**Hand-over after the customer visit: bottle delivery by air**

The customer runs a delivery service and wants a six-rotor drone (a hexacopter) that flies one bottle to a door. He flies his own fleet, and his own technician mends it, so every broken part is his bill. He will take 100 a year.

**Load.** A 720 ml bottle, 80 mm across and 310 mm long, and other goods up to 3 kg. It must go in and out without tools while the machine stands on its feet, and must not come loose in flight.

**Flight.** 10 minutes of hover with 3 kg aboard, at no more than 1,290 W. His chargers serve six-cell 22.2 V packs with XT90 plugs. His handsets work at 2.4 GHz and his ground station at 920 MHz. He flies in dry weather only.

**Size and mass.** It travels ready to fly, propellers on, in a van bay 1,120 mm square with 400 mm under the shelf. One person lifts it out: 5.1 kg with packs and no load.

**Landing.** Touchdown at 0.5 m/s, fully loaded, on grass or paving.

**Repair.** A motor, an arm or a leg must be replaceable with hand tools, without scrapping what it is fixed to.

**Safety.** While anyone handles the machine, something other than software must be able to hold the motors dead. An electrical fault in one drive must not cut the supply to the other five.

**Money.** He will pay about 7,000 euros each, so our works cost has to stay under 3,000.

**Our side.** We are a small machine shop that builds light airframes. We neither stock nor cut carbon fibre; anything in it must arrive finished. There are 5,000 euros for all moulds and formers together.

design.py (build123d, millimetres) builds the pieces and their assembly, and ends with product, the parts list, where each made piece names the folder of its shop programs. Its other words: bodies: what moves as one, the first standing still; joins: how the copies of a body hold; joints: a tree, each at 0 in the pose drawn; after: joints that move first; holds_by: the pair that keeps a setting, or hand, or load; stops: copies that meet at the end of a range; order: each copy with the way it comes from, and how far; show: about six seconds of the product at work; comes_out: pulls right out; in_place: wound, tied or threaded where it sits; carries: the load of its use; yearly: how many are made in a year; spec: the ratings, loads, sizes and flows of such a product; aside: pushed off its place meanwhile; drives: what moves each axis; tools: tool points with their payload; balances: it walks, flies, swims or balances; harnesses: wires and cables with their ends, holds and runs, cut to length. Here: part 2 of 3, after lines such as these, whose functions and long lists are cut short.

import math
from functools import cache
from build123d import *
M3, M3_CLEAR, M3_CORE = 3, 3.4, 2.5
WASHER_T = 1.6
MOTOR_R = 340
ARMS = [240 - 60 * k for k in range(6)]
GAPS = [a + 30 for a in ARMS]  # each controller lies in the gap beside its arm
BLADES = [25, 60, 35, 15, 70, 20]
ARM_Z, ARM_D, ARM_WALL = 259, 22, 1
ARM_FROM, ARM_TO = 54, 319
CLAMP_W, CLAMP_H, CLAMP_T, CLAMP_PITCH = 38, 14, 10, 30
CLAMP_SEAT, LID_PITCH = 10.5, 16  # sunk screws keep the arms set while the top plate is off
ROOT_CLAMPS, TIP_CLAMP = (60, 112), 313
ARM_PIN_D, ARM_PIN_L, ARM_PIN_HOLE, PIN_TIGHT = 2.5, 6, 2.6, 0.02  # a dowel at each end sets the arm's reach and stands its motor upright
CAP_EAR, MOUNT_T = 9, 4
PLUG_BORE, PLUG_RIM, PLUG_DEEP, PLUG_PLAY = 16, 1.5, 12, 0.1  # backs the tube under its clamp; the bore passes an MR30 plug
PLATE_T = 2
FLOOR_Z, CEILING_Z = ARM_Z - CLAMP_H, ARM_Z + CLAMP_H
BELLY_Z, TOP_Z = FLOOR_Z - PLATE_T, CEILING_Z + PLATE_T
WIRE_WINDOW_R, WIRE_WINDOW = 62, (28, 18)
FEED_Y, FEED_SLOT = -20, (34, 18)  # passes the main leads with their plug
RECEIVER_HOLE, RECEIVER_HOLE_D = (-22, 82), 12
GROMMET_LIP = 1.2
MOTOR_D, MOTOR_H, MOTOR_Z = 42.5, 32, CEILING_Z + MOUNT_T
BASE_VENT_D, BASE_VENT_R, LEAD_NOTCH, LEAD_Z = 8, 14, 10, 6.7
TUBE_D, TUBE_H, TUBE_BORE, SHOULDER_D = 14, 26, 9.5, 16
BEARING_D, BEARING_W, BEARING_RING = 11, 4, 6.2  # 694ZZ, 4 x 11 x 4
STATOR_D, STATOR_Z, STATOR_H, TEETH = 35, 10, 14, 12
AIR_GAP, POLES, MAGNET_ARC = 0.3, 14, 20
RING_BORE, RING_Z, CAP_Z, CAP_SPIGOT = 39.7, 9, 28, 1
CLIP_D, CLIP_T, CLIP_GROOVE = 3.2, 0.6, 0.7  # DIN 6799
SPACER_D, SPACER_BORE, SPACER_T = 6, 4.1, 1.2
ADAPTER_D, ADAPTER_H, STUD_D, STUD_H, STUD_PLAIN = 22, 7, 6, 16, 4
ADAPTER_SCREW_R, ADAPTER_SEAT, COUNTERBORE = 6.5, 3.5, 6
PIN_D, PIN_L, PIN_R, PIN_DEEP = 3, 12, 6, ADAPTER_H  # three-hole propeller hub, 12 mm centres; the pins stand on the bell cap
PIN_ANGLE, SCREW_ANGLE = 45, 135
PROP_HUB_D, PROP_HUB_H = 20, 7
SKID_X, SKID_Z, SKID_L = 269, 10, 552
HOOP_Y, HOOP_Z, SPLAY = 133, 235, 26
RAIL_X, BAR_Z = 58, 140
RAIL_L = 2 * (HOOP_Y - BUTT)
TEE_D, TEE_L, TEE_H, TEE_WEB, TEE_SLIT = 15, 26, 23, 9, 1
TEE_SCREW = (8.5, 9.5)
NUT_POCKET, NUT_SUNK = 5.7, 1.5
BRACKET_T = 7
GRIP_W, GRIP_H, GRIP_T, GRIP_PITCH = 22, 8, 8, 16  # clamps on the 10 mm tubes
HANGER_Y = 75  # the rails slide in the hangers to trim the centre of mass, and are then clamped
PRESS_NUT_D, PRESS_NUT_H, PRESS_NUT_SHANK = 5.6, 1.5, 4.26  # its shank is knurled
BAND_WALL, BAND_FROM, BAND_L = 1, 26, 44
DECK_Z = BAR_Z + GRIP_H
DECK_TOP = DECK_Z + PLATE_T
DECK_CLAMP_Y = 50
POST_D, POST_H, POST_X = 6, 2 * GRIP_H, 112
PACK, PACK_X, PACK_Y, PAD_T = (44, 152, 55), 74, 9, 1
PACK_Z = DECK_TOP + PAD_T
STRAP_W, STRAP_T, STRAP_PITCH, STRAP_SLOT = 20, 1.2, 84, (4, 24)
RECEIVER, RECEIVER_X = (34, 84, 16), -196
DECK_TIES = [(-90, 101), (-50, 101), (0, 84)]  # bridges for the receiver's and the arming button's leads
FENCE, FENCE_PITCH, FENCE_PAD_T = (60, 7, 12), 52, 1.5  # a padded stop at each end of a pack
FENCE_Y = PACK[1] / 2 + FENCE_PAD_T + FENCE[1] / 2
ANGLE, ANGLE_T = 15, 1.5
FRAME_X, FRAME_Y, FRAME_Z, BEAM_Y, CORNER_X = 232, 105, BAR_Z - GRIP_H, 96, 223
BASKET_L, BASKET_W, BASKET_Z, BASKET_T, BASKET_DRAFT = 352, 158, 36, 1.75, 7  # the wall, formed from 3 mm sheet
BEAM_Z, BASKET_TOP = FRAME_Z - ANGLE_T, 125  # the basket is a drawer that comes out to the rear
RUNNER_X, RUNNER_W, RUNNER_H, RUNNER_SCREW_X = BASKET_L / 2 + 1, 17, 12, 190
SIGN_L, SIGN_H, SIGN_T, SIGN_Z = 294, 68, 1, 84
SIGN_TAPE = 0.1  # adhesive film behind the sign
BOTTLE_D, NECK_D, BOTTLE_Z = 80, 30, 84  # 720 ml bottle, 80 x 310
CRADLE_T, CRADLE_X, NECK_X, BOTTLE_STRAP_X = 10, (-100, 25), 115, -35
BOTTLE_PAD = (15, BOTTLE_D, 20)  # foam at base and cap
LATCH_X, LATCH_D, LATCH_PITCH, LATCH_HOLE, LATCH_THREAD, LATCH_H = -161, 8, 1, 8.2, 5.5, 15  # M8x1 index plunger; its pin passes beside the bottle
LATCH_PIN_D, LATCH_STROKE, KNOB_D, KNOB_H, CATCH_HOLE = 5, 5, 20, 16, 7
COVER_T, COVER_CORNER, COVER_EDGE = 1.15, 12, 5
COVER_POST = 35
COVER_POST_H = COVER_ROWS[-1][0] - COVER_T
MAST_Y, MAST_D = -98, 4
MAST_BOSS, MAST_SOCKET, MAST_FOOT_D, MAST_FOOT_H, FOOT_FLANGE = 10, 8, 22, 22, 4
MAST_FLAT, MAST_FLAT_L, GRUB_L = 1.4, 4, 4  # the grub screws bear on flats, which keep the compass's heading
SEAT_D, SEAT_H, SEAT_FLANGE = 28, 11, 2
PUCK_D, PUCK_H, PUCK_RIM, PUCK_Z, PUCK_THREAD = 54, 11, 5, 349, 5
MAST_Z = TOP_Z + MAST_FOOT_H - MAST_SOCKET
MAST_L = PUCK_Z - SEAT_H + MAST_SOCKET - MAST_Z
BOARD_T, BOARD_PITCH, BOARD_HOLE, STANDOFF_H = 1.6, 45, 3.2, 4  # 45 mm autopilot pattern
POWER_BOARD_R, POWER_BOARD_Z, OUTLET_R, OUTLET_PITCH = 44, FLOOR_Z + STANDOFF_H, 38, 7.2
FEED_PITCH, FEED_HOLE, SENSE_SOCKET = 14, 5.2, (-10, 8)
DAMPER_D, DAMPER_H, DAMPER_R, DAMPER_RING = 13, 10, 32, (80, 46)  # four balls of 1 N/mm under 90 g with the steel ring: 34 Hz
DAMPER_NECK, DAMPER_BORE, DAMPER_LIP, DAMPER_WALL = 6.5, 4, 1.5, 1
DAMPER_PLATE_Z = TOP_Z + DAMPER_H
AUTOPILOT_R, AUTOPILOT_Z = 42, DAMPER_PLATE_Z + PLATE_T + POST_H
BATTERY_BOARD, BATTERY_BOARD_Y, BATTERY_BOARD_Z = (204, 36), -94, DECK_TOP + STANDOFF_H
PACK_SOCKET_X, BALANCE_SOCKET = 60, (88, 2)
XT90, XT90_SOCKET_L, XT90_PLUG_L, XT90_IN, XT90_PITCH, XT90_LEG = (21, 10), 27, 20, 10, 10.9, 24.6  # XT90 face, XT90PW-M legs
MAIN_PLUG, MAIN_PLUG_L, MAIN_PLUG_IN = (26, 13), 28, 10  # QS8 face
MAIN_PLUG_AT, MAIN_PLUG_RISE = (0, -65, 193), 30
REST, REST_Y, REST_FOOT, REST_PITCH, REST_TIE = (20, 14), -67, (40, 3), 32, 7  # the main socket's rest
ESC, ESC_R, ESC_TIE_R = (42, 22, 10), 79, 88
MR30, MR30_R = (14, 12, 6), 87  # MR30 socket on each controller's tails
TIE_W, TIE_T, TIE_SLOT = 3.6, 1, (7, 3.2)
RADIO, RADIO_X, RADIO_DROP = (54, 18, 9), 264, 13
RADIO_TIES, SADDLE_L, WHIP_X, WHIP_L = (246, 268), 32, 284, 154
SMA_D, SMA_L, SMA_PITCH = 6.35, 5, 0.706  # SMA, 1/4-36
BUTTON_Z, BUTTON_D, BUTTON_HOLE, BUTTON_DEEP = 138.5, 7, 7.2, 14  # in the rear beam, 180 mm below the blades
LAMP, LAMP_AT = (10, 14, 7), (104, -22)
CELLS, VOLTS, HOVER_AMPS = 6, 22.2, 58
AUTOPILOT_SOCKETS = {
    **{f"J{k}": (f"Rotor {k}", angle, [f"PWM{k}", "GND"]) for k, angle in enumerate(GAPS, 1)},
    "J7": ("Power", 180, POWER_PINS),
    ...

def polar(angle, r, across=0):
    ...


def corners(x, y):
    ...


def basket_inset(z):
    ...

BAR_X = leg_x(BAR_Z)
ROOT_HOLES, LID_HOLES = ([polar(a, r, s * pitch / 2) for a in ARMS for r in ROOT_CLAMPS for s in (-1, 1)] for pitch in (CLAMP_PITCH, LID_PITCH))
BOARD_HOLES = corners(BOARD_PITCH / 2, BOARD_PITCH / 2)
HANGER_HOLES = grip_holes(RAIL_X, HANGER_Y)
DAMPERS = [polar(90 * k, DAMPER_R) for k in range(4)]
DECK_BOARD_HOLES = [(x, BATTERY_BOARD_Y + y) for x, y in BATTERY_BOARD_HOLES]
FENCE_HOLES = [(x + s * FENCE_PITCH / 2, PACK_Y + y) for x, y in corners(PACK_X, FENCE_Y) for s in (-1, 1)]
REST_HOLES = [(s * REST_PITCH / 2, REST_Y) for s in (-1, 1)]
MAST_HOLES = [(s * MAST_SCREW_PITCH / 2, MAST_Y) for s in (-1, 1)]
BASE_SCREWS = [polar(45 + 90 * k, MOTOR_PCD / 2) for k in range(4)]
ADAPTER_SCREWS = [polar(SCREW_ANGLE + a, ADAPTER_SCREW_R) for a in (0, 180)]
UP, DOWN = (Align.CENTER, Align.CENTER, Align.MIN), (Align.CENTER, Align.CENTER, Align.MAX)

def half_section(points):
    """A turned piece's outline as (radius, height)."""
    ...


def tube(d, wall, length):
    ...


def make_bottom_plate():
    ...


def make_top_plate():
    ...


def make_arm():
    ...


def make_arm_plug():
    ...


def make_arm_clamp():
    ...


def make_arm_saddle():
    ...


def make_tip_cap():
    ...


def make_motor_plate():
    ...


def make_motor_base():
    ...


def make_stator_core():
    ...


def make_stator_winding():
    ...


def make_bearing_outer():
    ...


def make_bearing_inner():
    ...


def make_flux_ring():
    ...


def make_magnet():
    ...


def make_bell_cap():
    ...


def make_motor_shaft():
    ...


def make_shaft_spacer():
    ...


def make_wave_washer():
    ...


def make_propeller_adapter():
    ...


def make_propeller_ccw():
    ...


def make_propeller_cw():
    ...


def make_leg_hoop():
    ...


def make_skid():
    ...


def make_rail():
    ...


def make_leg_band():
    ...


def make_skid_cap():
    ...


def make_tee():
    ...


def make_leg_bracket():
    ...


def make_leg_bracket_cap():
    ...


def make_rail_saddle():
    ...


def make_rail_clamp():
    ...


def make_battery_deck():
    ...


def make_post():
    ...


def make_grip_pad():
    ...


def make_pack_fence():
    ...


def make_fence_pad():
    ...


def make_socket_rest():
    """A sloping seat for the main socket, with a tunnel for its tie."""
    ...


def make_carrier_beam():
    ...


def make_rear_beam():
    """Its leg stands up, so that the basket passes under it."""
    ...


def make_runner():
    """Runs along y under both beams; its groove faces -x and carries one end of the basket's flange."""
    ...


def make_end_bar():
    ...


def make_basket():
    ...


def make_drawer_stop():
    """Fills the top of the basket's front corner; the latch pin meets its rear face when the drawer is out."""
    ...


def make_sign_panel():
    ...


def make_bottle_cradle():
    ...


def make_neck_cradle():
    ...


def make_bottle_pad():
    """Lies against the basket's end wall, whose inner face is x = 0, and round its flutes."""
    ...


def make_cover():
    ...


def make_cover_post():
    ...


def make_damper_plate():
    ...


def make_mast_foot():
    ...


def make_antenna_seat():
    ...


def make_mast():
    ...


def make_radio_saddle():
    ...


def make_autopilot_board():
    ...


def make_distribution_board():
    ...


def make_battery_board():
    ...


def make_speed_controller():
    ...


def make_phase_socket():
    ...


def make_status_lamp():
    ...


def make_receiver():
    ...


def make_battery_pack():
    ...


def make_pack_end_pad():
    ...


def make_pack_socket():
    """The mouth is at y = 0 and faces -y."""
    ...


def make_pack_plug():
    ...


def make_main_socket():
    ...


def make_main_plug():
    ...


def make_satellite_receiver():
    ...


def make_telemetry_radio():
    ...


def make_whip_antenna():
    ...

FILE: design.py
def make_arming_button():
    with BuildPart() as switch:
        revolve(half_section([(0, -BUTTON_DEEP), (4.75, -BUTTON_DEEP), (4.75, -ANGLE_T), (BUTTON_D / 2, -ANGLE_T), (BUTTON_D / 2, 3), (2, 3), (2, 8), (0, 8)]), Axis.Z)
    return switch.part


def thin_nut(d, flats, high):
    with BuildPart() as nut:
        with BuildSketch():
            RegularPolygon(flats / 2, 6, major_radius=False)
            Circle(d / 2, mode=Mode.SUBTRACT)
        extrude(amount=high)
    return nut.part


def make_button_nut():
    return thin_nut(BUTTON_D, 10, 2)


def make_latch_nut():
    return thin_nut(LATCH_D, 13, 4)


def make_latch_body():
    """The collar stands on z = 0."""
    with BuildPart() as body:
        with BuildSketch():
            RegularPolygon(5, 6, major_radius=False)
        extrude(amount=LATCH_H)
        Cylinder(LATCH_D / 2, LATCH_THREAD, align=DOWN)
        Hole(LATCH_PIN_D / 2 + 0.03)
    return body.part


def make_latch_pin():
    r, tip, knob, top = LATCH_PIN_D / 2, -LATCH_THREAD - LATCH_STROKE, KNOB_D / 2, LATCH_H + KNOB_H
    with BuildPart() as pin:
        revolve(half_section([(0, tip), (r - 0.5, tip), (r, tip + 0.5), (r, LATCH_H), (knob / 2, LATCH_H), (knob / 2, top - 8), (knob, top - 4), (knob, top), (0, top)]), Axis.Z)
        fillet(pin.edges().filter_by(GeomType.CIRCLE).sort_by(Axis.Z)[-1], 3)
    return pin.part


def make_damper():
    """A hollow ball, with a neck and a lip that button into the plate at each end."""
    neck, lip, half = DAMPER_NECK / 2, DAMPER_NECK / 2 + DAMPER_LIP, DAMPER_H / 2
    with BuildPart() as damper:
        Sphere(DAMPER_D / 2)
        Box(2 * DAMPER_D, 2 * DAMPER_D, DAMPER_H, mode=Mode.INTERSECT)
        for side in (-1, 1):
            end = [(0, half), (neck, half), (neck, half + PLATE_T), (lip, half + PLATE_T), (neck, half + PLATE_T + DAMPER_LIP), (0, half + PLATE_T + DAMPER_LIP)]
            revolve(half_section([(r, side * z) for r, z in end]), Axis.Z)
        with BuildSketch(Plane.XZ):
            Ellipse(DAMPER_D / 2 - DAMPER_WALL, half - DAMPER_WALL / 2)
            split(bisect_by=Plane.YZ)
        revolve(axis=Axis.Z, mode=Mode.SUBTRACT)
        Hole(DAMPER_BORE / 2)
    return damper.part


def make_board_spacer():
    return tube(POST_D, (POST_D - BOARD_HOLE) / 2, STANDOFF_H)


def band(inside, thick, wide, lock_at, lock):
    """A strap drawn tight round an outline, with its buckle or head."""
    with BuildPart() as strap:
        with BuildSketch():
            add(inside)
            offset(amount=thick)
            with Locations(lock_at):
                Rectangle(*lock)
            add(inside, mode=Mode.SUBTRACT)
        extrude(amount=wide / 2, both=True)
    return strap.part


def make_pack_strap():
    with BuildSketch() as inside:
        with Locations((0, PACK[2])):
            Rectangle(PACK[0], PACK[2] + PAD_T + PLATE_T, align=(Align.CENTER, Align.MAX))
        fillet(inside.vertices().group_by(Axis.Y)[-1], 3)
    return band(inside.sketch, STRAP_T, STRAP_W, (0, PACK[2] + STRAP_T), (30, 2 * STRAP_T))


def make_bottle_strap():
    drop = BOTTLE_Z - BASKET_Z - BASKET_T - STRAP_T
    with BuildSketch() as inside:
        Circle(BOTTLE_D / 2)
        Polygon(polar(210, BOTTLE_D / 2), (-20, -drop), (20, -drop), polar(-30, BOTTLE_D / 2), align=None)
    return band(inside.sketch, STRAP_T, STRAP_W, (0, BOTTLE_D / 2 + STRAP_T), (10, 3))


def make_controller_tie():
    side = [(ESC[1] / 2, -PLATE_T), (ESC[1] / 2, ESC[2] - 0.5), (MR30[1] / 2, ESC[2] + MR30[2])]
    with BuildSketch() as inside:
        Polygon(*side, *[(-x, y) for x, y in reversed(side)], align=None)
    return band(inside.sketch, TIE_T, TIE_W, (0, ESC[2] + MR30[2] + 2), (5, 3))


def make_socket_tie():
    drop = MAIN_PLUG[1] / 2 + REST_FOOT[1]
    with BuildSketch() as inside:
        with Locations((0, -drop)):
            RectangleRounded(MAIN_PLUG[0], MAIN_PLUG[1] / 2 + drop, 3, align=(Align.CENTER, Align.MIN))
    return band(inside.sketch, TIE_T, TIE_W, (-MAIN_PLUG[0] / 2 - 2, 0), (3, 5))


def make_radio_tie():
    drop = RADIO_DROP + RADIO[2]
    with BuildSketch() as inside:
        Circle(ARM_D / 2)
        Polygon(polar(186, ARM_D / 2), (-RADIO[1] / 2, -drop), (RADIO[1] / 2, -drop), polar(-6, ARM_D / 2), align=None)
    return band(inside.sketch, TIE_T, TIE_W, (-ARM_D / 2 - 1.5, 3), (4, 5))


# ---------------------------------------------------------------- standard parts

def screw(head, length, key, socket):
    """An M3 screw from its head's outline, with a hexagon socket."""
    with BuildPart() as piece:
        top = head[-1][1]
        revolve(half_section([(0, -length), (M3 / 2 - 0.35, -length), (M3 / 2, 0.35 - length), (M3 / 2, 0), *head, (0, top)]), Axis.Z)
        if key:
            with BuildSketch(Plane.XY.offset(top)):
                RegularPolygon(key / 2, 6, major_radius=False)
            extrude(amount=-socket, mode=Mode.SUBTRACT)
    return piece.part


def make_cap_screw(length):
    return screw([(2.75, 0), (2.75, 2.7), (2.5, 3)], length, 2.5, 1.65)


def make_button_screw(length):
    return screw([(2.85, 0), (2.85, 0.25), (2.3, 1.05), (1.3, 1.65)], length, 2, 1)


def make_grub_screw(length):
    return screw([(1.2, 0)], length, 1.5, 1.5)


def make_lock_nut(d, flats, body, high):
    with BuildPart() as nut:
        with BuildSketch():
            RegularPolygon(flats / 2, 6, major_radius=False)
        extrude(amount=body)
        with Locations((0, 0, body)):
            Cone(0.47 * flats, 0.4 * flats, high - body, align=UP)
        Cylinder(d / 2, high, align=UP, mode=Mode.SUBTRACT)
    return nut.part


def make_propeller_washer():
    return tube(12, 2.8, WASHER_T)


def press_nut(d, shank, deep):
    with BuildPart() as nut:
        revolve(half_section([(M3 / 2, -deep), (shank / 2, -deep), (shank / 2, 0), (d / 2, 0), (d / 2, PRESS_NUT_H), (M3 / 2, PRESS_NUT_H)]), Axis.Z)
    return nut.part


def make_hanger_nut():
    return press_nut(PRESS_NUT_D, PRESS_NUT_SHANK, PRESS_NUT_H)


def grommet(hole):
    """Lines a hole in a plate that lies on z = 0."""
    with BuildPart() as piece:
        for z in (-GROMMET_LIP, PLATE_T):
            with BuildSketch(Plane.XY.offset(z)):
                add(hole)
                offset(amount=GROMMET_LIP)
        extrude(amount=GROMMET_LIP)
        extrude(hole, PLATE_T)
        with BuildSketch(Plane.XY.offset(-GROMMET_LIP)):
            add(hole)
            offset(amount=-GROMMET_LIP)
        extrude(amount=PLATE_T + 2 * GROMMET_LIP, mode=Mode.SUBTRACT)
    return piece.part


def make_feed_grommet():
    return grommet(SlotOverall(*FEED_SLOT))


def make_receiver_grommet():
    return grommet(Circle(RECEIVER_HOLE_D / 2))


def make_window_grommet():
    return grommet(SlotOverall(*WIRE_WINDOW))


def dowel(d, length):
    with BuildPart() as pin:
        Cylinder(d / 2, length, align=UP)
        chamfer(pin.edges().filter_by(GeomType.CIRCLE), d / 10)
    return pin.part


def make_drive_pin():
    return dowel(PIN_D, PIN_L)


def make_arm_pin():
    return dowel(ARM_PIN_D, ARM_PIN_L)


def make_shaft_clip():
    with BuildPart() as clip:
        with BuildSketch():
            Circle(3.5)
            Circle(CLIP_D / 2, mode=Mode.SUBTRACT)
            Rectangle(4, 2.7, align=(Align.MIN, Align.CENTER), mode=Mode.SUBTRACT)
        extrude(amount=CLIP_T)
    return clip.part


# ---------------------------------------------------------------- places

FLIP = Rot(180, 0, 0)
ALONG_X, ALONG_Y = Rot(0, 90, 0), Rot(-90, 0, 0)  # turn a piece's z that way
OVER_X, OVER_Y = Location(Plane.YZ), Location(Plane.XZ)  # stand a clamp half over a tube that runs that way
SIDES = (-1, 1)
arms = [Rot(0, 0, a) * Pos(0, 0, ARM_Z) for a in ARMS]
gaps = [Rot(0, 0, a) * Pos(0, 0, FLOOR_Z) for a in GAPS]
motors = [Rot(0, 0, a) * Pos(MOTOR_R, 0, MOTOR_Z) for a in ARMS]
rotors = [Pos(*polar(a, MOTOR_R), MOTOR_Z) * Rot(0, 0, blade - PIN_ANGLE) for a, blade in zip(ARMS, BLADES)]
hubs = [r * Pos(0, 0, MOTOR_H + ADAPTER_H) * Rot(0, 0, PIN_ANGLE) for r in rotors]
leg_up = lambda x: Vector(-math.copysign(math.sin(math.radians(SPLAY)), x), 0, math.cos(math.radians(SPLAY)))
tee_at = lambda point, run, branch: Location(Plane(point, x_dir=run, z_dir=Vector(run).cross(Vector(branch))))
legs = [Location(Plane((x, y, SKID_Z), z_dir=leg_up(x))) for x, y in corners(SKID_X, HOOP_Y)]
tees = [tee_at((x, y, SKID_Z), (0, x, 0), leg_up(x)) for x, y in corners(SKID_X, HOOP_Y)]
tees += [tee_at((x, y, BAR_Z), leg_up(x) * math.copysign(1, x * y), (0, -y, 0)) for x, y in corners(BAR_X, HOOP_Y)]
brackets = [tee_at((x, y, HOOP_Z), (-y, 0, 0), (0, -y, 0)) for x, y in corners(RAIL_X, HOOP_Y)]
tee_screws = [Pos(s * TEE_SCREW[0], TEE_SCREW[1]) for s in SIDES]
hangers = [Pos(x, y, HOOP_Z) for x, y in corners(RAIL_X, HANGER_Y)]
# Grips on the side bars, with the plate that each carries on its +z side: carrier frame, deck
grips = [(Pos(x, y, BAR_Z) * FLIP, ANGLE_T) for x, y in corners(BAR_X, BEAM_Y)]
grips += [(Pos(x, y, BAR_Z), PLATE_T) for x, y in corners(BAR_X, DECK_CLAMP_Y)]
board_feet = [Pos(x, y, FLOOR_Z) for x, y in BOARD_HOLES] + [Pos(x, y, DECK_TOP) for x, y in DECK_BOARD_HOLES]
packs = [Pos(s * PACK_X, PACK_Y, PACK_Z) for s in SIDES]
pack_sockets = [Pos(s * PACK_SOCKET_X, BATTERY_BOARD_Y - BATTERY_BOARD[1] / 2, BATTERY_BOARD_Z + BOARD_T) for s in SIDES]
fences = [Pos(x, PACK_Y + y, DECK_TOP) * Rot(0, 0, 180 * (y < 0)) for x, y in corners(PACK_X, FENCE_Y)]
basket_ends = [Rot(0, 0, a) * Pos(BASKET_L / 2 - BASKET_T - basket_inset(BOTTLE_Z), 0, BOTTLE_Z) * Rot(0, BASKET_DRAFT, 0) for a in (180, 0)]
main_pair = Pos(*MAIN_PLUG_AT) * Rot(MAIN_PLUG_RISE, 0, 0)
latch = Pos(LATCH_X, BEAM_Y, FRAME_Z)
button_seat = Pos(0, FRAME_Y, BUTTON_Z) * ALONG_Y
LAMP_GAP = 5  # the gap between the arms of rotors 5 and 6

if __name__ == "__main__":
    arm, plug, clamp, saddle, tip_cap, motor_plate = make_arm(), make_arm_plug(), make_arm_clamp(), make_arm_saddle(), make_tip_cap(), make_motor_plate()
    base, core, winding, outer_ring, inner_ring = make_motor_base(), make_stator_core(), make_stator_winding(), make_bearing_outer(), make_bearing_inner()
    flux_ring, magnet, bell_cap, shaft, spacer = make_flux_ring(), make_magnet(), make_bell_cap(), make_motor_shaft(), make_shaft_spacer()
    adapter, pin, clip, washer, ccw, cw = make_propeller_adapter(), make_drive_pin(), make_shaft_clip(), make_propeller_washer(), make_propeller_ccw(), make_propeller_cw()
    hoop, skid, rail, leg_band, skid_cap, tee = make_leg_hoop(), make_skid(), make_rail(), make_leg_band(), make_skid_cap(), make_tee()
    bracket, bracket_cap, rail_saddle, rail_clamp = make_leg_bracket(), make_leg_bracket_cap(), make_rail_saddle(), make_rail_clamp()
    beam, end_bar, short_post, cover_post, bottle_cradle = make_carrier_beam(), make_end_bar(), make_post(), make_cover_post(), make_bottle_cradle()
    pack, end_pad, grip_pad, pack_strap, pack_socket, pack_plug = make_battery_pack(), make_pack_end_pad(), make_grip_pad(), make_pack_strap(), make_pack_socket(), make_pack_plug()
    controller, phase_socket, controller_tie, radio_tie = make_speed_controller(), make_phase_socket(), make_controller_tie(), make_radio_tie()
    damper, board_spacer, hanger_nut, window_grommet = make_damper(), make_board_spacer(), make_hanger_nut(), make_window_grommet()
    arm_pin, wave_washer, runner, bottle_pad, fence, fence_pad = make_arm_pin(), make_wave_washer(), make_runner(), make_bottle_pad(), make_pack_fence(), make_fence_pad()
    nut, propeller_nut = make_lock_nut(M3, 5.5, 2.4, 4), make_lock_nut(STUD_D, 10, 5.2, 7)
    cap = {n: make_cap_screw(n) for n in (8, 10, 12, 14, 16)}
    button = {n: make_button_screw(n) for n in (6, 8, 12, 16, 20)}
    grub = make_grub_screw(GRUB_L)
    assembly = Compound(children=[
        Pos(0, 0, BELLY_Z) * make_bottom_plate(),  # Bottom plate-1
        Pos(0, 0, CEILING_Z) * make_top_plate(),  # Top plate-1
        *[a * Pos(ARM_FROM, 0) * ALONG_X * arm for a in arms],  # Arm
        *[a * p * plug for a in arms for p in (Pos(ARM_FROM, 0) * ALONG_X, Pos(ARM_TO, 0) * Rot(0, -90, 0))],  # Arm plug
        *[a * Pos(r, 0) * FLIP * OVER_X * saddle for a in arms for r in ROOT_CLAMPS],  # Arm saddle
        *[a * Pos(TIP_CLAMP, 0) * OVER_X * saddle for a in arms],  # Arm saddle
        *[a * Pos(r, 0) * OVER_X * clamp for a in arms for r in ROOT_CLAMPS],  # Arm clamp
        *[a * Pos(TIP_CLAMP, 0) * FLIP * OVER_X * tip_cap for a in arms],  # Tip cap
        *[a * Pos(ROOT_CLAMPS[0], 0, -CLAMP_H) * arm_pin for a in arms],  # Arm pin
        *[a * Pos(TIP_CLAMP, 0, CLAMP_H) * FLIP * arm_pin for a in arms],  # Arm pin
        *[Pos(x, y, ARM_Z + CLAMP_SEAT) * cap[16] for x, y in ROOT_HOLES],  # Root screw
        *[Pos(x, y, TOP_Z) * button[6] for x, y in LID_HOLES],  # Top plate screw
        *[Pos(x, y, BELLY_Z) * FLIP * button[8] for x, y in ROOT_HOLES],  # Saddle screw
        *[a * Pos(TIP_CLAMP, s * CLAMP_PITCH / 2, -CAP_EAR) * FLIP * cap[16] for a in arms for s in SIDES],  # Tip screw
        *[a * Pos(TIP_CLAMP, s * CLAMP_PITCH / 2, CLAMP_H + MOUNT_T) * cap[10] for a in arms for s in SIDES],  # Mount screw
        *[m * Pos(0, 0, -MOUNT_T) * motor_plate for m in motors],  # Motor plate
        *[m * Pos(x, y, -MOUNT_T) * FLIP * button[8] for m in motors for x, y in BASE_SCREWS],  # Motor screw
        *[m * base for m in motors],  # Motor base
        *[m * Pos(0, 0, STATOR_Z) * core for m in motors],  # Stator core
        *[m * Pos(0, 0, STATOR_Z) * winding for m in motors],  # Stator winding
        *[m * Pos(0, 0, z) * outer_ring for m in motors for z in (0, TUBE_H - BEARING_W)],  # Bearing outer
        *[m * Pos(0, 0, z) * inner_ring for m in motors for z in (0, TUBE_H - BEARING_W)],  # Bearing inner
        *[r * Pos(0, 0, RING_Z) * flux_ring for r in rotors],  # Flux ring
        *[r * Rot(0, 0, 360 * n / POLES - MAGNET_ARC / 2) * Pos(0, 0, STATOR_Z) * magnet for r in rotors for n in range(POLES)],  # Magnet
        *[r * Pos(0, 0, CAP_Z) * bell_cap for r in rotors],  # Bell cap
        *[r * shaft for r in rotors],  # Motor shaft
        *[r * Pos(0, 0, TUBE_H) * spacer for r in rotors],  # Shaft spacer
        *[r * Pos(0, 0, TUBE_H + SPACER_T) * wave_washer for r in rotors],  # Wave washer
        *[m * Pos(0, 0, -CLIP_T) * clip for m in motors],  # Shaft clip
        *[r * Pos(0, 0, MOTOR_H) * adapter for r in rotors],  # Propeller adapter
        *[r * Pos(x, y, MOTOR_H + ADAPTER_SEAT) * cap[8] for r in rotors for x, y in ADAPTER_SCREWS],  # Adapter screw
        *[h * Pos(s * PIN_R, 0, -PIN_DEEP) * pin for h in hubs for s in SIDES],  # Drive pin
        *[h * ccw for h in hubs[0::2]],  # Propeller CCW
        *[h * cw for h in hubs[1::2]],  # Propeller CW
        *[h * Pos(0, 0, PROP_HUB_H) * washer for h in hubs],  # Propeller washer
        *[h * Pos(0, 0, PROP_HUB_H + WASHER_T) * propeller_nut for h in hubs],  # Propeller nut
        *[Pos(0, s * HOOP_Y, HOOP_Z) * hoop for s in SIDES],  # Leg hoop
        *[Pos(s * SKID_X, -SKID_L / 2, SKID_Z) * ALONG_Y * skid for s in SIDES],  # Skid
        *[Pos(x, y, SKID_Z) * Rot(-math.copysign(90, y), 0, 0) * skid_cap for x, y in corners(SKID_X, SKID_L / 2)],  # Skid cap
        *[Pos(s * x, -RAIL_L / 2, z) * ALONG_Y * rail for x, z in ((RAIL_X, HOOP_Z), (BAR_X, BAR_Z)) for s in SIDES],  # Rail
        *[p * Pos(0, 0, BAND_FROM) * leg_band for p in legs[:2]],  # Front leg band
        *[p * Pos(0, 0, BAND_FROM) * leg_band for p in legs[2:]],  # Rear leg band
        *[p * tee for p in tees],  # Tee
        *[p * s * Pos(0, 0, TEE_WEB / 2) * cap[12] for p in tees for s in tee_screws],  # Tee screw
        *[p * s * Pos(0, 0, NUT_SUNK - TEE_WEB / 2) * FLIP * nut for p in tees for s in tee_screws],  # Tee nut
        *[p * bracket for p in brackets],  # Leg bracket
        *[p * Rot(0, 180, 0) * bracket_cap for p in brackets],  # Leg bracket cap
        *[p * s * Pos(0, 0, -BRACKET_T) * FLIP * cap[14] for p in brackets for s in tee_screws],  # Bracket screw
        *[p * OVER_Y * rail_saddle for p, _ in grips],  # Rail saddle
        *[p * turn * OVER_Y * rail_saddle for turn in (Location(), FLIP) for p in hangers],  # Rail saddle
        *[Pos(x, y, HOOP_Z - GRIP_H) * FLIP * button[20] for x, y in HANGER_HOLES],  # Hanger screw
        *[Pos(x, y, FLOOR_Z) * hanger_nut for x, y in HANGER_HOLES],  # Hanger nut
        Pos(0, FEED_Y, BELLY_Z) * make_feed_grommet(),  # Feed grommet-1
        Pos(*RECEIVER_HOLE, BELLY_Z) * make_receiver_grommet(),  # Receiver grommet-1
        *[Rot(0, 0, a) * Pos(WIRE_WINDOW_R, 0, CEILING_Z) * window_grommet for a in GAPS],  # Window grommet
        *[p * FLIP * OVER_Y * rail_clamp for p, _ in grips],  # Rail clamp
        *[p * Pos(s * GRIP_PITCH / 2, 0, GRIP_H + t) * button[16] for p, t in grips for s in SIDES],  # Rail screw
        Pos(0, -FRAME_Y, FRAME_Z) * Rot(0, 180, 0) * beam,  # Front beam-1
        Pos(0, FRAME_Y, BEAM_Z) * Rot(0, 0, 180) * make_rear_beam(),  # Rear beam-1
        *[Pos(s * FRAME_X, 0, BEAM_Z) * Rot(0, 0, -s * 90) * FLIP * end_bar for s in SIDES],  # End bar
        *[Pos(x, y, BEAM_Z - ANGLE_T) * FLIP * button[8] for x, y in corners(CORNER_X, BEAM_Y)],  # Corner screw
        *[Pos(x, y, FRAME_Z) * nut for x, y in corners(CORNER_X, BEAM_Y)],  # Corner nut
        *[Rot(0, 0, a) * Pos(RUNNER_X, 0, BEAM_Z) * runner for a in (180, 0)],  # Runner
        *[Pos(x, y, BEAM_Z - RUNNER_H) * FLIP * button[20] for x, y in corners(RUNNER_SCREW_X, BEAM_Y)],  # Runner screw
        *[Pos(x, y, FRAME_Z) * nut for x, y in corners(RUNNER_SCREW_X, BEAM_Y)],  # Runner nut
        latch * make_latch_body(),  # Latch body-1
        latch * make_latch_pin(),  # Latch pin-1
        latch * Pos(0, 0, -ANGLE_T) * FLIP * make_latch_nut(),  # Latch nut-1
        Pos(0, 0, BASKET_TOP) * make_basket(),  # Basket-1
        Pos(0, 0, BASKET_TOP) * make_drawer_stop(),  # Drawer stop-1
        Pos(0, basket_inset(SIGN_Z) - BASKET_W / 2 - SIGN_TAPE, SIGN_Z) * Rot(90 + BASKET_DRAFT, 0, 0) * make_sign_panel(),  # Sign panel-1
        *[Pos(x, 0, BOTTLE_Z) * OVER_X * bottle_cradle for x in CRADLE_X],  # Bottle cradle
        Pos(NECK_X, 0, BOTTLE_Z) * OVER_X * make_neck_cradle(),  # Neck cradle-1
        *[p * Pos(0, 0, -BOTTLE_PAD[2] / 2) * bottle_pad for p in basket_ends],  # Bottle pad
        Pos(BOTTLE_STRAP_X, 0, BOTTLE_Z) * OVER_X * make_bottle_strap(),  # Bottle strap-1
        Pos(0, 0, DECK_Z) * make_battery_deck(),  # Battery deck-1
        *[Pos(x, y, FRAME_Z) * short_post for x, y in corners(POST_X, BEAM_Y)],  # Post
        *[Pos(x, y, DAMPER_PLATE_Z + PLATE_T) * short_post for x, y in BOARD_HOLES],  # Post
        *[Pos(x, y) * p * button[8] for p in (Pos(0, 0, BEAM_Z) * FLIP, Pos(0, 0, DECK_TOP)) for x, y in corners(POST_X, BEAM_Y)],  # Deck screw
        *[p * Pos(0, 0, -PAD_T) * grip_pad for p in packs],  # Grip pad
        *[p * fence for p in fences],  # Pack fence
        *[p * Pos(0, -FENCE[1] / 2, FENCE[2] / 2) * OVER_Y * fence_pad for p in fences],  # Fence pad
        *[Pos(x, y, DECK_TOP + FENCE[2]) * button[20] for x, y in FENCE_HOLES],  # Fence screw
        *[Pos(x, y, DECK_Z) * FLIP * nut for x, y in FENCE_HOLES],  # Fence nut
        *[p * pack for p in packs],  # Battery pack
        *[p * Pos(0, s * (PACK[1] / 2 - 2), PACK[2] / 2) * Rot(-s * 90, 0, 0) * end_pad for p in packs for s in SIDES],  # Pack end pad
        *[p * Pos(0, s * STRAP_PITCH / 2) * OVER_Y * pack_strap for p in packs for s in SIDES],  # Pack strap
        Pos(0, BATTERY_BOARD_Y, BATTERY_BOARD_Z) * make_battery_board(),  # Battery board-1
        *[p * pack_socket for p in pack_sockets],  # Pack socket
        *[p * pack_plug for p in pack_sockets],  # Pack plug
        Pos(0, REST_Y, DECK_TOP) * make_socket_rest(),  # Socket rest-1
        *[Pos(x, y, DECK_TOP + REST_FOOT[1]) * cap[10] for x, y in REST_HOLES],  # Rest screw
        *[Pos(x, y, DECK_Z) * FLIP * nut for x, y in REST_HOLES],  # Rest nut
        main_pair * make_main_socket(),  # Main socket-1
        main_pair * make_main_plug(),  # Main plug-1
        main_pair * Pos(0, -REST_TIE) * OVER_Y * make_socket_tie(),  # Socket tie-1
        Pos(0, 0, POWER_BOARD_Z) * make_distribution_board(),  # Distribution board-1
        *[p * board_spacer for p in board_feet],  # Board spacer
        *[p * Pos(0, 0, -PLATE_T) * FLIP * button[12] for p in board_feet],  # Board screw
        *[p * Pos(0, 0, STANDOFF_H + BOARD_T) * nut for p in board_feet],  # Board nut
        *[g * Pos(ESC_R, 0) * controller for g in gaps],  # Speed controller
        *[g * Pos(MR30_R, 0, ESC[2]) * phase_socket for g in gaps],  # Phase socket
        *[g * Pos(ESC_TIE_R, 0) * OVER_X * controller_tie for g in gaps],  # Controller tie
        *[Pos(x, y, TOP_Z + DAMPER_H / 2) * damper for x, y in DAMPERS],  # Damper
        Pos(0, 0, DAMPER_PLATE_Z) * make_damper_plate(),  # Damper plate-1
        Pos(0, 0, AUTOPILOT_Z) * make_autopilot_board(),  # Autopilot board-1
        *[Pos(x, y) * p * button[8] for p in (Pos(0, 0, DAMPER_PLATE_Z) * FLIP, Pos(0, 0, AUTOPILOT_Z + BOARD_T)) for x, y in BOARD_HOLES],  # Autopilot screw
        *[Pos(x, y, TOP_Z) * cover_post for x, y in corners(COVER_POST, COVER_POST)],  # Cover post
        Pos(0, 0, TOP_Z) * make_cover(),  # Cover-1
        *[Pos(x, y) * p * button[8] for p in (Pos(0, 0, CEILING_Z) * FLIP, Pos(0, 0, TOP_Z + COVER_POST_H + COVER_T)) for x, y in corners(COVER_POST, COVER_POST)],  # Cover screw
        Pos(0, MAST_Y, TOP_Z) * make_mast_foot(),  # Mast foot-1
        *[Pos(x, y, z) * FLIP * button[6] for z in (CEILING_Z, PUCK_Z - SEAT_FLANGE) for x, y in MAST_HOLES],  # Mast screw
        Pos(0, MAST_Y, MAST_Z) * make_mast(),  # Mast-1
        Pos(0, MAST_Y, PUCK_Z) * FLIP * make_antenna_seat(),  # Antenna seat-1
        *[Pos(MAST_FLAT + GRUB_L, MAST_Y, z) * ALONG_X * grub for z in (MAST_Z + MAST_SOCKET / 2, MAST_Z + MAST_L - MAST_SOCKET / 2)],  # Mast grub screw
        Pos(0, MAST_Y, PUCK_Z) * make_satellite_receiver(),  # Satellite receiver-1
        Pos(sum(RADIO_TIES) / 2, 0, ARM_Z) * make_radio_saddle(),  # Radio saddle-1
        Pos(RADIO_X, 0, ARM_Z - RADIO_DROP - RADIO[2]) * make_telemetry_radio(),  # Telemetry radio-1
        Pos(WHIP_X, 0, ARM_Z - RADIO_DROP - RADIO[2]) * make_whip_antenna(),  # Whip antenna-1
        *[Pos(x, 0, ARM_Z) * OVER_X * radio_tie for x in RADIO_TIES],  # Radio tie
        Pos(RECEIVER_X, 0, DECK_TOP) * make_receiver(),  # Receiver-1
        button_seat * make_arming_button(),  # Arming button-1
        button_seat * make_button_nut(),  # Button nut-1
        gaps[LAMP_GAP] * Pos(*LAMP_AT, 2 * CLAMP_H) * FLIP * make_status_lamp(),  # Status lamp-1
    ])

# ---------------------------------------------------------------- product

ROTORS = range(1, 7)
ABOVE, BELOW = [0, 0, 1], [0, 0, -1]
CARBON = "phenolic laminate"
ALLOY, BLACK_ANODISED, CARBON_LOOK = "aluminium 6061-T6", "#1c1d1f anodised", "#26272a plastic"
STATOR = "wound outrunner motor stator 35 x 14, 12 slots, 450 rpm/V, 22.2 V 650 W"
BEARING = "ball bearing 694ZZ 4x11x4"
BATTERY = "lithium polymer battery pack 6S 22.2 V 6000 mAh 30C with balance lead"
PLUNGER = "spring-loaded index plunger M8x1 without rest position, pin 5, stroke 5, 5 to 12 N"


def copies(name, first, last=None):
    return [f"{name}-{n}" for n in range(first, (last or first) + 1)]


def share(name, k, each):
    """The k-th set of so many copies."""
    return copies(name, each * (k - 1) + 1, each * k)


def put(names, way=ABOVE, travel=40):
    return {"put": [names] if isinstance(names, str) else names, "from": list(way), "travel": travel}


def made(folder, material, finish, **more):
    return {"folder": folder, "material": material, "finish": finish, **more}


def bought(name, material, finish, grams, **more):
    return {"bought": name, "material": material, "finish": finish, "grams": grams, **more}


def thread(male, d, pitch, start, end):
    return {"male": male, "d": d, "pitch": pitch, "from": start, "to": end}


def outward(k, sign=1):
    return [*polar(ARMS[k - 1], sign), 0]


def axis_of(place, x=0, y=0, z=0):
    return list((place * Pos(x, y, z)).position - place.position)


def propeller_of(k):
    return f"Propeller {'CCW' if k % 2 else 'CW'}-{(k + 1) // 2}"

def arm_steps(k):
    """Bell, motor and arm are built on the bench; each bell is balanced to G6.3 with putty inside its skirt."""
    lower, upper = ([f"Bearing outer-{n}", f"Bearing inner-{n}"] for n in (2 * k - 1, 2 * k))
    return [
        # The shaft's head stands on the anvil while a sleeve pushes the upper bearing on by its inner ring
        {"group": f"bell {k}", "steps": [
            {"put": [f"Bell cap-{k}"]}, put(f"Flux ring-{k}", BELOW), put(share("Magnet", k, POLES), BELOW), put(f"Motor shaft-{k}", travel=50),
            put(f"Wave washer-{k}", BELOW), put(f"Shaft spacer-{k}", BELOW), put(upper, BELOW)]},
        # The ram bears on the shaft's head and a hollow anvil on the lower inner ring; a pin in the shaft's centre hole guides the magnets past the stator
        {"group": f"motor {k}", "steps": [
            {"put": [f"Motor base-{k}"]}, put(lower, BELOW),
            put([f"Stator core-{k}", f"Stator winding-{k}"]), put(f"@bell {k}"), put(f"Shaft clip-{k}", outward(k, -1), 30),
            put(f"Propeller adapter-{k}"), put(share("Adapter screw", k, 2)), put(share("Drive pin", k, 2)),
            put(f"Motor plate-{k}", BELOW), put(share("Motor screw", k, 4), BELOW)]},
        {"group": f"arm {k}", "steps": [
            {"put": [f"Arm-{k}"]}, put(f"Arm plug-{2 * k - 1}", outward(k, -1)), put(f"Arm plug-{2 * k}", outward(k)), put(f"Arm saddle-{12 + k}"), put(f"Arm pin-{6 + k}"),
            put(f"Tip cap-{k}", BELOW), put(share("Tip screw", k, 2), BELOW), put(f"@motor {k}"), put(share("Mount screw", k, 2), travel=70)]},
        put(f"@arm {k}"), put(share("Arm clamp", k, 2)), put(share("Root screw", k, 4))]


def tee_bolts(numbers):
    return [put(share(name, n, 2), axis_of(tees[n - 1], z=way), 20) for n in numbers for name, way in (("Tee screw", 1), ("Tee nut", -1))]


def rail_steps(n):
    """The hanger screws hold the saddles in line round the rail while it is offered up."""
    hanger = lambda first: [f"Rail saddle-{first + n}", f"Rail saddle-{first + n + 2}"]
    return [{"group": f"rail {n}", "steps": [{"put": [f"Rail-{n}"]}, put(hanger(12), BELOW), put(share("Hanger screw", n, 2) + share("Hanger screw", n + 2, 2), BELOW), put(hanger(8))]},
            put(f"@rail {n}", BELOW)]


def hoop_steps(n, band_name):
    """A hoop with its side-bar tees, bands and skid tees slid on from the leg ends."""
    steps = [{"put": [f"Leg hoop-{n}"]}]
    for side, leg in enumerate((2 * n - 1, 2 * n), 1):
        down = axis_of(legs[leg - 1], z=-1)
        steps += [put(f"Tee-{leg + 4}", down, 170), put(f"{band_name}-{side}", down, 80), put(f"Tee-{leg}", down, 30)]
    return {"group": f"hoop {n}", "steps": steps}


# Rails and leads
#   22.2 V, 58 A to hover at 8.9 kg, held to 90 A by the autopilot. Each pack: 10 AWG silicone (51 A), XT90 (45 A, 90 A peak), a 50 A time-lag fuse on the battery board.
#     Both together: 6 AWG silicone (91 A), QS8 main plug (110 A), shunt on the distribution board. Each controller (9.7 A, 22 A peak): a 25 A fuse of its own
#     and 14 AWG silicone (29 A), so that a failed one drops out alone. The pack plugs are the isolator: the balance leads join only pack to pack,
#     each tap through a 0.75 A resettable fuse at each socket.
#   5 V, 0.5 A: converter on the distribution board, whose 0.5 A input fuse passes 2 A at 5 V; two 1 A contacts a pole to autopilot J7.
#     GPS (J8), telemetry (J9), receiver (J10) and lamp (J12) each have 2.2 ohms and a 0.2 A resettable fuse: a shorted lead takes under 2 A of the converter's 3 until the fuse opens, and the processor runs on.
#   3.3 V, 0.15 A: regulator on the autopilot, for processor, monitor, pulse gate, sensors and memory.
#   Motor k: controller k, its tails, MR30 socket, three 16 AWG wires through arm k. Sensorless, with no brake. Pulses come from autopilot Jk.
#     The tails of controllers 2, 4 and 6 cross V and W, which turns those motors clockwise.
#   Flight packs have no cut-off of their own: the autopilot reads volts and amps, and lands before they are flat.
#   Stop: all six pulse lines pass a gate, and without pulses the controllers let go. The latching arming button (J11) shuts the gate by wire; a monitor chip
#     shuts it on the pilot's cut switch or when the processor's heartbeat ends. The button is pressed with the rotors still and starts nothing: they start and stop by radio.
#   Holds called glue are dabs of silicone, which peel off for a change of motor
PHASE_AMPS, PHASES, DAB_IN = 14, "UVW", 3
COLOURS = {"GND": "black", **{net: "red" for _, _, nets in AUTOPILOT_SOCKETS.values() for net in nets if net.endswith("5V")}}


def spot(place, x, y, z):
    return list((place * Pos(x, y, z)).position)


def way(place, *points):
    return [spot(place, *p) for p in points]


def end(copy, by, place, at, out, row=(0, 1, 0), **more):
    return {"on": copy, "by": by, "at": spot(place, *at), "out": axis_of(place, *out), "row": axis_of(place, *row), **more}


def hold(copy, place, at, along, by="tie"):
    return {**({"tie": copy} if by == "tie" else {"by": by, "on": copy}), "at": spot(place, *at), "along": axis_of(place, *along)}


def harness(name, after, a, b, run, wires, holds=None, cover=None, pins=None):
    """pins: where the wires end at b, if not in their order at a."""
    via = ["a", *run, "b"]
    return {"name": name, "after": after, "ends": {"a": a, "b": b}, "holds": holds or {}, "runs": [{"via": via, "cover": cover} if cover else via],
            "wires": [[net, f"a.{n}", f"b.{pins[n - 1] if pins else n}", size, amps] for n, (net, size, amps) in enumerate(wires, 1)]}


def pair(plus, gauge, amps):
    return [(plus, f"AWG{gauge} silicone red", amps), ("GND", f"AWG{gauge} silicone black", amps)]


def signal_lead(ref, start, run, amps=0.1, holds=None, after="Autopilot screw-8", cover="braid"):
    """Ends in a loop outside the autopilot's rim."""
    name, angle, nets = AUTOPILOT_SOCKETS[ref]
    loop = way(Rot(0, 0, angle) * Pos(0, 0, AUTOPILOT_Z), (57, 0, -5), (53, 0, 3))
    return harness(f"{name} lead", after, start, {"board": "Autopilot board-1", "ref": ref, "keyed": "labelled, and cut to reach its own socket"}, run + loop,
                   [(net, f"AWG28 silicone {COLOURS.get(net, 'black' if ref in ('J8', 'J9', 'J10', 'J11') else 'white')}", amps if net in COLOURS else 0.01) for net in nets], holds, cover)


def rotor_harnesses(k):
    arm, gap, motor, controller, socket = arms[k - 1], gaps[k - 1], motors[k - 1], f"Speed controller-{k}", f"Phase socket-{k}"
    inner, outer, socket_z = ESC_R - ESC[0] / 2, ESC_R + ESC[0] / 2, ESC[2] + MR30[2] / 2
    socket_pins = (1, 2, 3) if k % 2 else (1, 3, 2)
    phases = lambda colour, order: [(f"{PHASES[n - 1]}{k}", f"AWG16 silicone {colour}", PHASE_AMPS) for n in order]
    return [
        harness(f"Controller {k} supply", "Controller tie-6", {"board": "Distribution board-1", "ref": f"J{k}", "out": axis_of(gap, 0.92, 0, 0.4)},
                end(controller, "lead", gap, (inner, 0, 8), (-1, 0, 0), pitch=OUTLET_PITCH), [20], pair(f"FEED{k}", 14, HOVER_AMPS / 6)),
        harness(f"Controller {k} tails", "Controller tie-6", end(controller, "lead", gap, (outer, -5, 4), (1, 0, 0), pitch=3),
                end(socket, "solder", gap, (MR30_R + MR30[0] / 2, 0, socket_z), (1, 0, 0), pitch=3.5),
                [69, *way(gap, (110, -5, 4.5), (119, 4, 9), (112, 11, 14), (102, 3, 14))], phases("blue", (1, 2, 3)), pins=socket_pins),
        harness(f"Motor {k}", "Root screw-24", end(f"Stator winding-{k}", "lead", motor, (MOTOR_D / 2 + 2, 0, LEAD_Z), (1, 0, 0), pitch=3),
                end(socket, "MR30", gap, (MR30_R - MR30[0] / 2, 0, socket_z), (-1, 0, 0), keyed="cut to reach its own controller"),
                [95, *way(arm, (MOTOR_R + 33, 0, 22), (MOTOR_R + 39, 0, 12), (MOTOR_R + 30, 0, 1)), "tip", ARM_TO - ARM_FROM - 2 * DAB_IN + 1, "root", 64, spot(arm, 43, 4, 4),
                 *way(gap, (40, -6, 19), (52, 0, 17), (64, 0, 14))], phases("black", socket_pins),
                {name: hold(f"Arm plug-{n}", arm, (r, 0, PLUG_BORE / 2 - 3.2), (-1, 0, 0), "glue")
                 for name, n, r in (("tip", 2 * k, ARM_TO - DAB_IN), ("root", 2 * k - 1, ARM_FROM + DAB_IN))}),
        signal_lead(f"J{k}", end(controller, "lead", gap, (inner + 4, 8, ESC[2]), (0, 0, 1), (1, 0, 0)), [68, *way(gap, (62, 4, 29))], 0.01, cover=None)]


def pack_harnesses(n):
    side, pack, socket = SIDES[n - 1], packs[n - 1], pack_sockets[n - 1]
    nose = -PACK[1] / 2
    return [
        harness(f"Pack {n} leads", "Pack plug-2", end(f"Battery pack-{n}", "lead", pack, (0, nose, PACK[2] - 4), (0, -1, 0), (-1, 0, 0), pitch=6),
                end(f"Pack socket-{n}", "XT90", socket, (0, -XT90_PLUG_L, XT90[1] / 2), (0, -1, 0), (-1, 0, 0), drawn=f"Pack plug-{n}", keyed="either pack fits either socket"),
                [145, *way(pack, (0, nose - 35, PACK[2])), *way(socket, (side * 10, -28, 48), (side * 5, -43, 26))], pair(f"PACK{'AB'[n - 1]}", 10, HOVER_AMPS / 2)[::-1]),
        harness(f"Pack {n} balance lead", "Pack plug-2", end(f"Battery pack-{n}", "lead", pack, (side * 13, nose, PACK[2] - 4), (0, -1, 0), (1, 0, 0), pitch=1.7),
                {"board": "Battery board-1", "ref": f"J{n + 3}", "keyed": "either pack fits either socket"}, [55, *way(pack, (side * 14, nose - 17, PACK[2] - 10))],
                [(f"CELL{tap}{'AB'[n - 1]}", f"AWG22 silicone {'red' if tap else 'black'}", 0.5) for tap in range(CELLS + 1)])]


HERE = Location()
RADIO_Z = ARM_Z - RADIO_DROP - RADIO[2] / 2
GROMMET_HOLD = RECEIVER_HOLE_D / 2 - GROMMET_LIP - 1.7
harnesses = [
    *[h for k in ROTORS for h in rotor_harnesses(k)],
    *[h for n in (1, 2) for h in pack_harnesses(n)],
    # Both halves of the main leads are soldered to their loose boards on the bench
    harness("Deck main leads", "Battery board-1", {"board": "Battery board-1", "ref": "J3"},
            end("Main socket-1", "solder", main_pair, (0, -MAIN_PLUG_L, 0), (0, -1, 0), (1, 0, 0), pitch=FEED_PITCH, after="Main socket-1"), [27], pair("VBAT", 6, HOVER_AMPS)),
    harness("Hub main leads", "Distribution board-1", {"board": "Distribution board-1", "ref": "J7", "out": BELOW},
            end("Main plug-1", "solder", main_pair, (0, MAIN_PLUG_L, 0), (0, 1, 0), (1, 0, 0), pitch=FEED_PITCH), [51, [0, FEED_Y, BELLY_Z - 4]], pair("VBAT", 6, HOVER_AMPS)),
    signal_lead("J7", {"board": "Distribution board-1", "ref": "J8", "after": "Board nut-4"}, [100, [-11, 8, 272], [-21, 11, 280], [-45, 12, 281]], 0.25),
    signal_lead("J8", end("Satellite receiver-1", "lead", HERE, (0, MAST_Y + PUCK_D / 2 - 3, PUCK_Z), (0, 0, -1), (1, 0, 0), pitch=1),
                [39, [0, MAST_Y + 14, 335], "mast", 127, [-1, MAST_Y + 8, 298], [-7, MAST_Y + 9, 283], [-16, -80, 277], [-23, -62, 278]],
                holds={"mast": hold("Mast-1", HERE, (0, MAST_Y + 4, 320), (0, 0, -1))}, after="Mast grub screw-2"),
    signal_lead("J9", end("Telemetry radio-1", "JST GH 4", HERE, (RADIO_X - RADIO[0] / 2, 0, RADIO_Z), (-1, 0, 0)),
                [26, "outer", 64, "inner", 48, [130, -17, 249], "hub", 120, *way(gaps[LAMP_GAP], (80, 13, 18), (71, 2, 29), (64, 14, 42))],
                holds={"outer": hold("Arm-5", HERE, (210, 0, ARM_Z - 12.8), (-1, 0, 0)), "inner": hold("Arm-5", HERE, (150, -9, ARM_Z - 9), (-1, 0, 0)),
                       "hub": hold("Bottom plate-1", HERE, (106, -22, FLOOR_Z + 1.7), (-1, 0, 0), "tape")}, after="Whip antenna-1"),
    signal_lead("J10", end("Receiver-1", "JST GH 3", HERE, (RECEIVER_X + RECEIVER[0] / 2, 34, DECK_TOP + 6), (1, 0, 0)),
                [122, [-150, 48, 153], [-118, 94, 154], "first", 41, "second", 114, [-28, 96, 161], [-24, 84, 200], "hub", 105, [-14, 77, 264], [-2, 71, 274], [-14, 64, 287]],
                holds={**{name: hold("Battery deck-1", HERE, (*p, DECK_TOP + 1.6), (1, 0, 0)) for name, p in zip(("first", "second"), DECK_TIES)},
                       "hub": hold("Receiver grommet-1", Pos(*RECEIVER_HOLE, BELLY_Z), (-GROMMET_HOLD, 0, 1), (0, 0, 1), "glue")}),
    signal_lead("J11", end("Arming button-1", "lead", button_seat, (0, 0, -BUTTON_DEEP), (0, 0, -1), (1, 0, 0), pitch=1.5),
                [75, [2, 74, 139], [12, 66, 148], [17, 76, 155], "deck", 106, [-13, 84, 160], [-17, 82, 200], "hub", 110, [-14, 80, 264], [3, 71, 274], [14, 64, 287]], 0.01,
                holds={"deck": hold("Battery deck-1", HERE, (*DECK_TIES[2], DECK_TOP + 1.7), (-1, 0, 0)),
                       "hub": hold("Receiver grommet-1", Pos(*RECEIVER_HOLE, BELLY_Z), (GROMMET_HOLD, 0, 1), (0, 0, 1), "glue")}),
    signal_lead("J12", end("Status lamp-1", "lead", gaps[LAMP_GAP], (LAMP_AT[0] - LAMP[0] / 2, LAMP_AT[1], 24), (-1, 0, 0)),
                [105, *way(gaps[LAMP_GAP], (84, -16, 23), (73, -7, 23), (69, -3, 29), (64, -14, 42))], 0.01),
]

BASKET_FITTINGS = ["Bottle cradle-1", "Bottle cradle-2", "Neck cradle-1", "Bottle strap-1", "Bottle pad-1", "Bottle pad-2", "Drawer stop-1"]
product = {
    "name": "Delivery hexacopter",
    "yearly": 100,
    "pieces": {
        "Bottom plate": made("bottom_plate", CARBON, CARBON_LOOK),
        "Top plate": made("top_plate", CARBON, CARBON_LOOK),
        "Arm plug": made("arm_plug", "PA6", "black plastic"),
        "Arm saddle": made("arm_saddle", ALLOY, BLACK_ANODISED),
        "Arm clamp": made("arm_clamp", ALLOY, BLACK_ANODISED),
        "Tip cap": made("tip_cap", ALLOY, BLACK_ANODISED),
        "Motor plate": made("motor_plate", ALLOY, BLACK_ANODISED),
        "Motor base": made("motor_base", ALLOY, BLACK_ANODISED),
        "Flux ring": made("flux_ring", "mild steel S235", "#232426 zinc steel"),
        "Bell cap": made("bell_cap", "aluminium 7075-T6", BLACK_ANODISED),
        "Motor shaft": made("motor_shaft", "stainless steel 420", "stainless steel"),
        "Shaft spacer": made("shaft_spacer", "brass C360", "brass"),
        "Propeller adapter": made("propeller_adapter", "aluminium 7075-T6", "aluminium"),
        "Leg hoop": made("leg_hoop", ALLOY, BLACK_ANODISED),
        "Skid cap": made("skid_cap", "rubber EPDM", "black rubber"),
        "Front leg band": made("leg_band", "PVC", "#ff4a32 plastic"),
        "Rear leg band": made("leg_band", "PVC", "#f0f03c plastic"),
        "Tee": made("tee", "PA12", "black plastic"),
        "Leg bracket": made("leg_bracket", ALLOY, BLACK_ANODISED),
        "Leg bracket cap": made("leg_bracket_cap", ALLOY, BLACK_ANODISED),
        "Rail saddle": made("rail_saddle", ALLOY, BLACK_ANODISED),
        "Rail clamp": made("rail_clamp", ALLOY, BLACK_ANODISED),
        "Front beam": made("carrier_beam", "aluminium 6063-T6", BLACK_ANODISED),
        "Rear beam": made("rear_beam", "aluminium 6063-T6", "aluminium"),
        "End bar": made("end_bar", "aluminium 6063-T6", "white paint"),
        "Basket": made("basket", "PETG", "clear"),
        "Sign panel": made("sign_panel", "ASA", "white plastic"),
        "Bottle cradle": made("bottle_cradle", "foam", "#e8e6dc plastic"),
        "Neck cradle": made("neck_cradle", "foam", "#e8e6dc plastic"),
        "Battery deck": made("battery_deck", CARBON, CARBON_LOOK),
        "Post": made("post", ALLOY, "aluminium"),
        "Grip pad": made("grip_pad", "rubber CR", "black rubber"),
        "Damper plate": made("damper_plate", "stainless steel 304", "stainless steel"),
        "Cover post": made("cover_post", ALLOY, "aluminium"),
        "Cover": made("cover", "ASA", "#4a4e52 plastic"),
        "Mast foot": made("mast_foot", ALLOY, BLACK_ANODISED),
        "Antenna seat": made("antenna_seat", ALLOY, "aluminium"),
        "Radio saddle": made("radio_saddle", "PA12", "black plastic"),
        "Battery board": made("battery_board", "FR4", "black plastic"),
        "Distribution board": made("distribution_board", "FR4", "green plastic"),
        "Autopilot board": made("autopilot_board", "FR4", "green plastic"),
        "Mast": made("mast", "aluminium 7075-T6", BLACK_ANODISED),
        "Runner": made("runner", "PA12", "black plastic"),
        "Bottle pad": made("bottle_pad", "foam", "#e8e6dc plastic"),
        "Pack fence": made("pack_fence", "PA12", "black plastic"),
        "Fence pad": made("fence_pad", "rubber CR", "black rubber"),
        "Socket rest": made("socket_rest", "PA12", "black plastic"),
        "Drawer stop": made("drawer_stop", "PA12", "black plastic"),
        "Arm": bought("roll-wrapped carbon tube 22 x 20 x 265, supplied cut and cross-drilled", "carbon fibre", "#333438 plastic", 27),
        "Rail": bought("roll-wrapped carbon tube 10 x 8 x 253", "carbon fibre", CARBON_LOOK, 11),
        "Skid": bought("roll-wrapped carbon tube 10 x 8 x 552", "carbon fibre", CARBON_LOOK, 24),
        "Stator core": bought(STATOR, "electrical steel M270-35A", "#5f7046 paint", 47),
        "Stator winding": bought(STATOR, "copper", "copper", 38),
        "Magnet": bought("neodymium arc magnet N45SH 14 x 6.5 x 2", "neodymium", "nickel", 1.4),
        "Bearing outer": bought(BEARING, "bearing steel 100Cr6", "steel", 1.2),
        "Bearing inner": bought(BEARING, "bearing steel 100Cr6", "steel", 0.5),
        "Propeller CCW": bought("carbon propeller 13 x 6.5 anticlockwise", "carbon fibre", "#3a3836 plastic", 20),
        "Propeller CW": bought("carbon propeller 13 x 6.5 clockwise", "carbon fibre", "#3a3836 plastic", 20),
        "Speed controller": bought("brushless speed controller 40 A 6S 22.2 V, sleeved", "FR4", "#2c3c8c plastic", 20),
        "Phase socket": bought("MR30 socket", "PA6", "black plastic", 2),
        "Battery pack": bought(BATTERY, "lithium polymer", "#2a2d2b plastic", 846),
        "Pack end pad": bought(BATTERY, "foam", "white plastic", 2),
        "Pack socket": bought("XT90PW-M board socket, right angle", "PA6", "#b02a26 plastic", 8),
        "Pack plug": bought("XT90-S anti-spark plug", "PA6", "#b02a26 plastic", 9),
        "Main socket": bought("QS8 two-pole socket 110 A", "PA6", "#b02a26 plastic", 14),
        "Main plug": bought("QS8 two-pole plug 110 A", "PA6", "#b02a26 plastic", 14),
        "Satellite receiver": bought("GPS receiver with compass, 54 mm disc, 5 V 0.3 W", "ABS", "#303034 plastic", 26,
                                     threads=[thread(False, M3, 0.5, [x, 0, 0], [x, 0, PUCK_THREAD]) for x, _ in MAST_HOLES]),
        "Telemetry radio": bought("telemetry radio modem 920 MHz 5 V 0.5 W with SMA jack", "ABS", "black plastic", 14,
                                  threads=[thread(True, SMA_D, SMA_PITCH, [WHIP_X - RADIO_X, 0, 0], [WHIP_X - RADIO_X, 0, -SMA_L])]),
        "Whip antenna": bought("whip antenna 920 MHz, SMA", "ABS", "black plastic", 16, threads=[thread(False, SMA_D, SMA_PITCH, [0, 0, 0], [0, 0, -SMA_L - 1])]),
        "Receiver": bought("radio control receiver 2.4 GHz with inner aerials, S.BUS, 5 V 0.4 W", "ABS", "#333338 plastic", 28),
        "Arming button": bought("latching two-pole push switch with leads, M7 bush, 24 V 0.5 A", "PA6", "black plastic", 3,
                                threads=[thread(True, BUTTON_D, 0.75, [0, 0, 3], [0, 0, -ANGLE_T])]),
        "Button nut": bought("panel nut M7x0.75", "brass C360", "nickel", 0.6, threads=[thread(False, BUTTON_D, 0.75, [0, 0, 0], [0, 0, 2])]),
        "Status lamp": bought("blue LED lamp module 5 V 0.08 W", "PC", "#6f7dff plastic", 1.5),
        "Damper": bought("hollow silicone damper ball 13 x 10, 30 Shore A, 1 N/mm", "silicone", "black rubber", 0.7),
        "Wave washer": bought("wave spring washer for bearing preload 4.1 x 6, free height 1.5, 12 N at 0.8", "spring steel", "steel", 0.02),
        "Board spacer": bought("nylon spacer 6 x 3.2 x 4", "PA6", "white plastic", 0.1),
        "Pack strap": bought("hook-and-loop strap 20 x 250", "fabric", "#202120 plastic", 4),
        "Bottle strap": bought("hook-and-loop strap 20 x 350", "fabric", "#e8e6dc plastic", 5),
        "Controller tie": bought("cable tie 3.6 x 100", "PA6", "black plastic", 0.4, flexible=True),
        "Radio tie": bought("cable tie 3.6 x 140", "PA6", "black plastic", 0.5, flexible=True),
        "Socket tie": bought("cable tie 3.6 x 120", "PA6", "black plastic", 0.5, flexible=True),
        "Latch body": bought(PLUNGER, "stainless steel 303", "stainless steel", 9, threads=[thread(True, LATCH_D, LATCH_PITCH, [0, 0, 0], [0, 0, -LATCH_THREAD])]),
        "Latch pin": bought(PLUNGER, "stainless steel 303", "black plastic", 6),
        "Hanger nut": bought("broaching press nut for laminate, KF2-M3", "stainless steel 303", "stainless steel", 0.3,
                             threads=[thread(False, M3, 0.5, [0, 0, -PRESS_NUT_H], [0, 0, PRESS_NUT_H])]),
        "Feed grommet": bought("oval rubber grommet", "rubber EPDM", "black rubber", 1.3),
        "Receiver grommet": bought("round rubber grommet", "rubber EPDM", "black rubber", 0.5),
        "Window grommet": bought("oval rubber grommet 28 x 18", "rubber EPDM", "black rubber", 0.8),
        **{name: {"bought": size, "finish": "stainless steel"} for size, names in {
            "ISO4762 M3x8": ["Adapter screw"], "ISO4762 M3x10": ["Mount screw", "Rest screw"], "ISO4762 M3x12": ["Tee screw"], "ISO4762 M3x14": ["Bracket screw"],
            "ISO4762 M3x16": ["Root screw", "Tip screw"], "ISO7380 M3x6": ["Top plate screw", "Mast screw"],
            "ISO7380 M3x8": ["Saddle screw", "Motor screw", "Corner screw", "Deck screw", "Autopilot screw", "Cover screw"],
            "ISO7380 M3x12": ["Board screw"], "ISO7380 M3x16": ["Rail screw"], "ISO7380 M3x20": ["Hanger screw", "Runner screw", "Fence screw"],
            f"ISO4026 M3x{GRUB_L}": ["Mast grub screw"], "ISO10511 M3": ["Tee nut", "Corner nut", "Board nut", "Runner nut", "Fence nut", "Rest nut"], "ISO4035 M8x1": ["Latch nut"],
            "ISO7040 M6": ["Propeller nut"], "ISO7089 M6": ["Propeller washer"], "ISO2338 3x12": ["Drive pin"], "ISO2338 2.5x6": ["Arm pin"], "DIN6799 3.2": ["Shaft clip"],
        }.items() for name in names},
    },
    "bodies": {
        "frame": ["Bottom plate-1"],
        **{f"rotor {k}": [f"{name}-{k}" for name in ("Bell cap", "Flux ring", "Motor shaft", "Shaft spacer", "Wave washer", "Shaft clip", "Propeller adapter", "Propeller washer", "Propeller nut")]
           + share("Magnet", k, POLES) + share("Bearing inner", k, 2) + share("Adapter screw", k, 2) + share("Drive pin", k, 2) + [propeller_of(k)] for k in ROTORS},
        "basket": ["Basket-1", "Sign panel-1", *BASKET_FITTINGS],
        "latch": ["Latch pin-1"],
    },
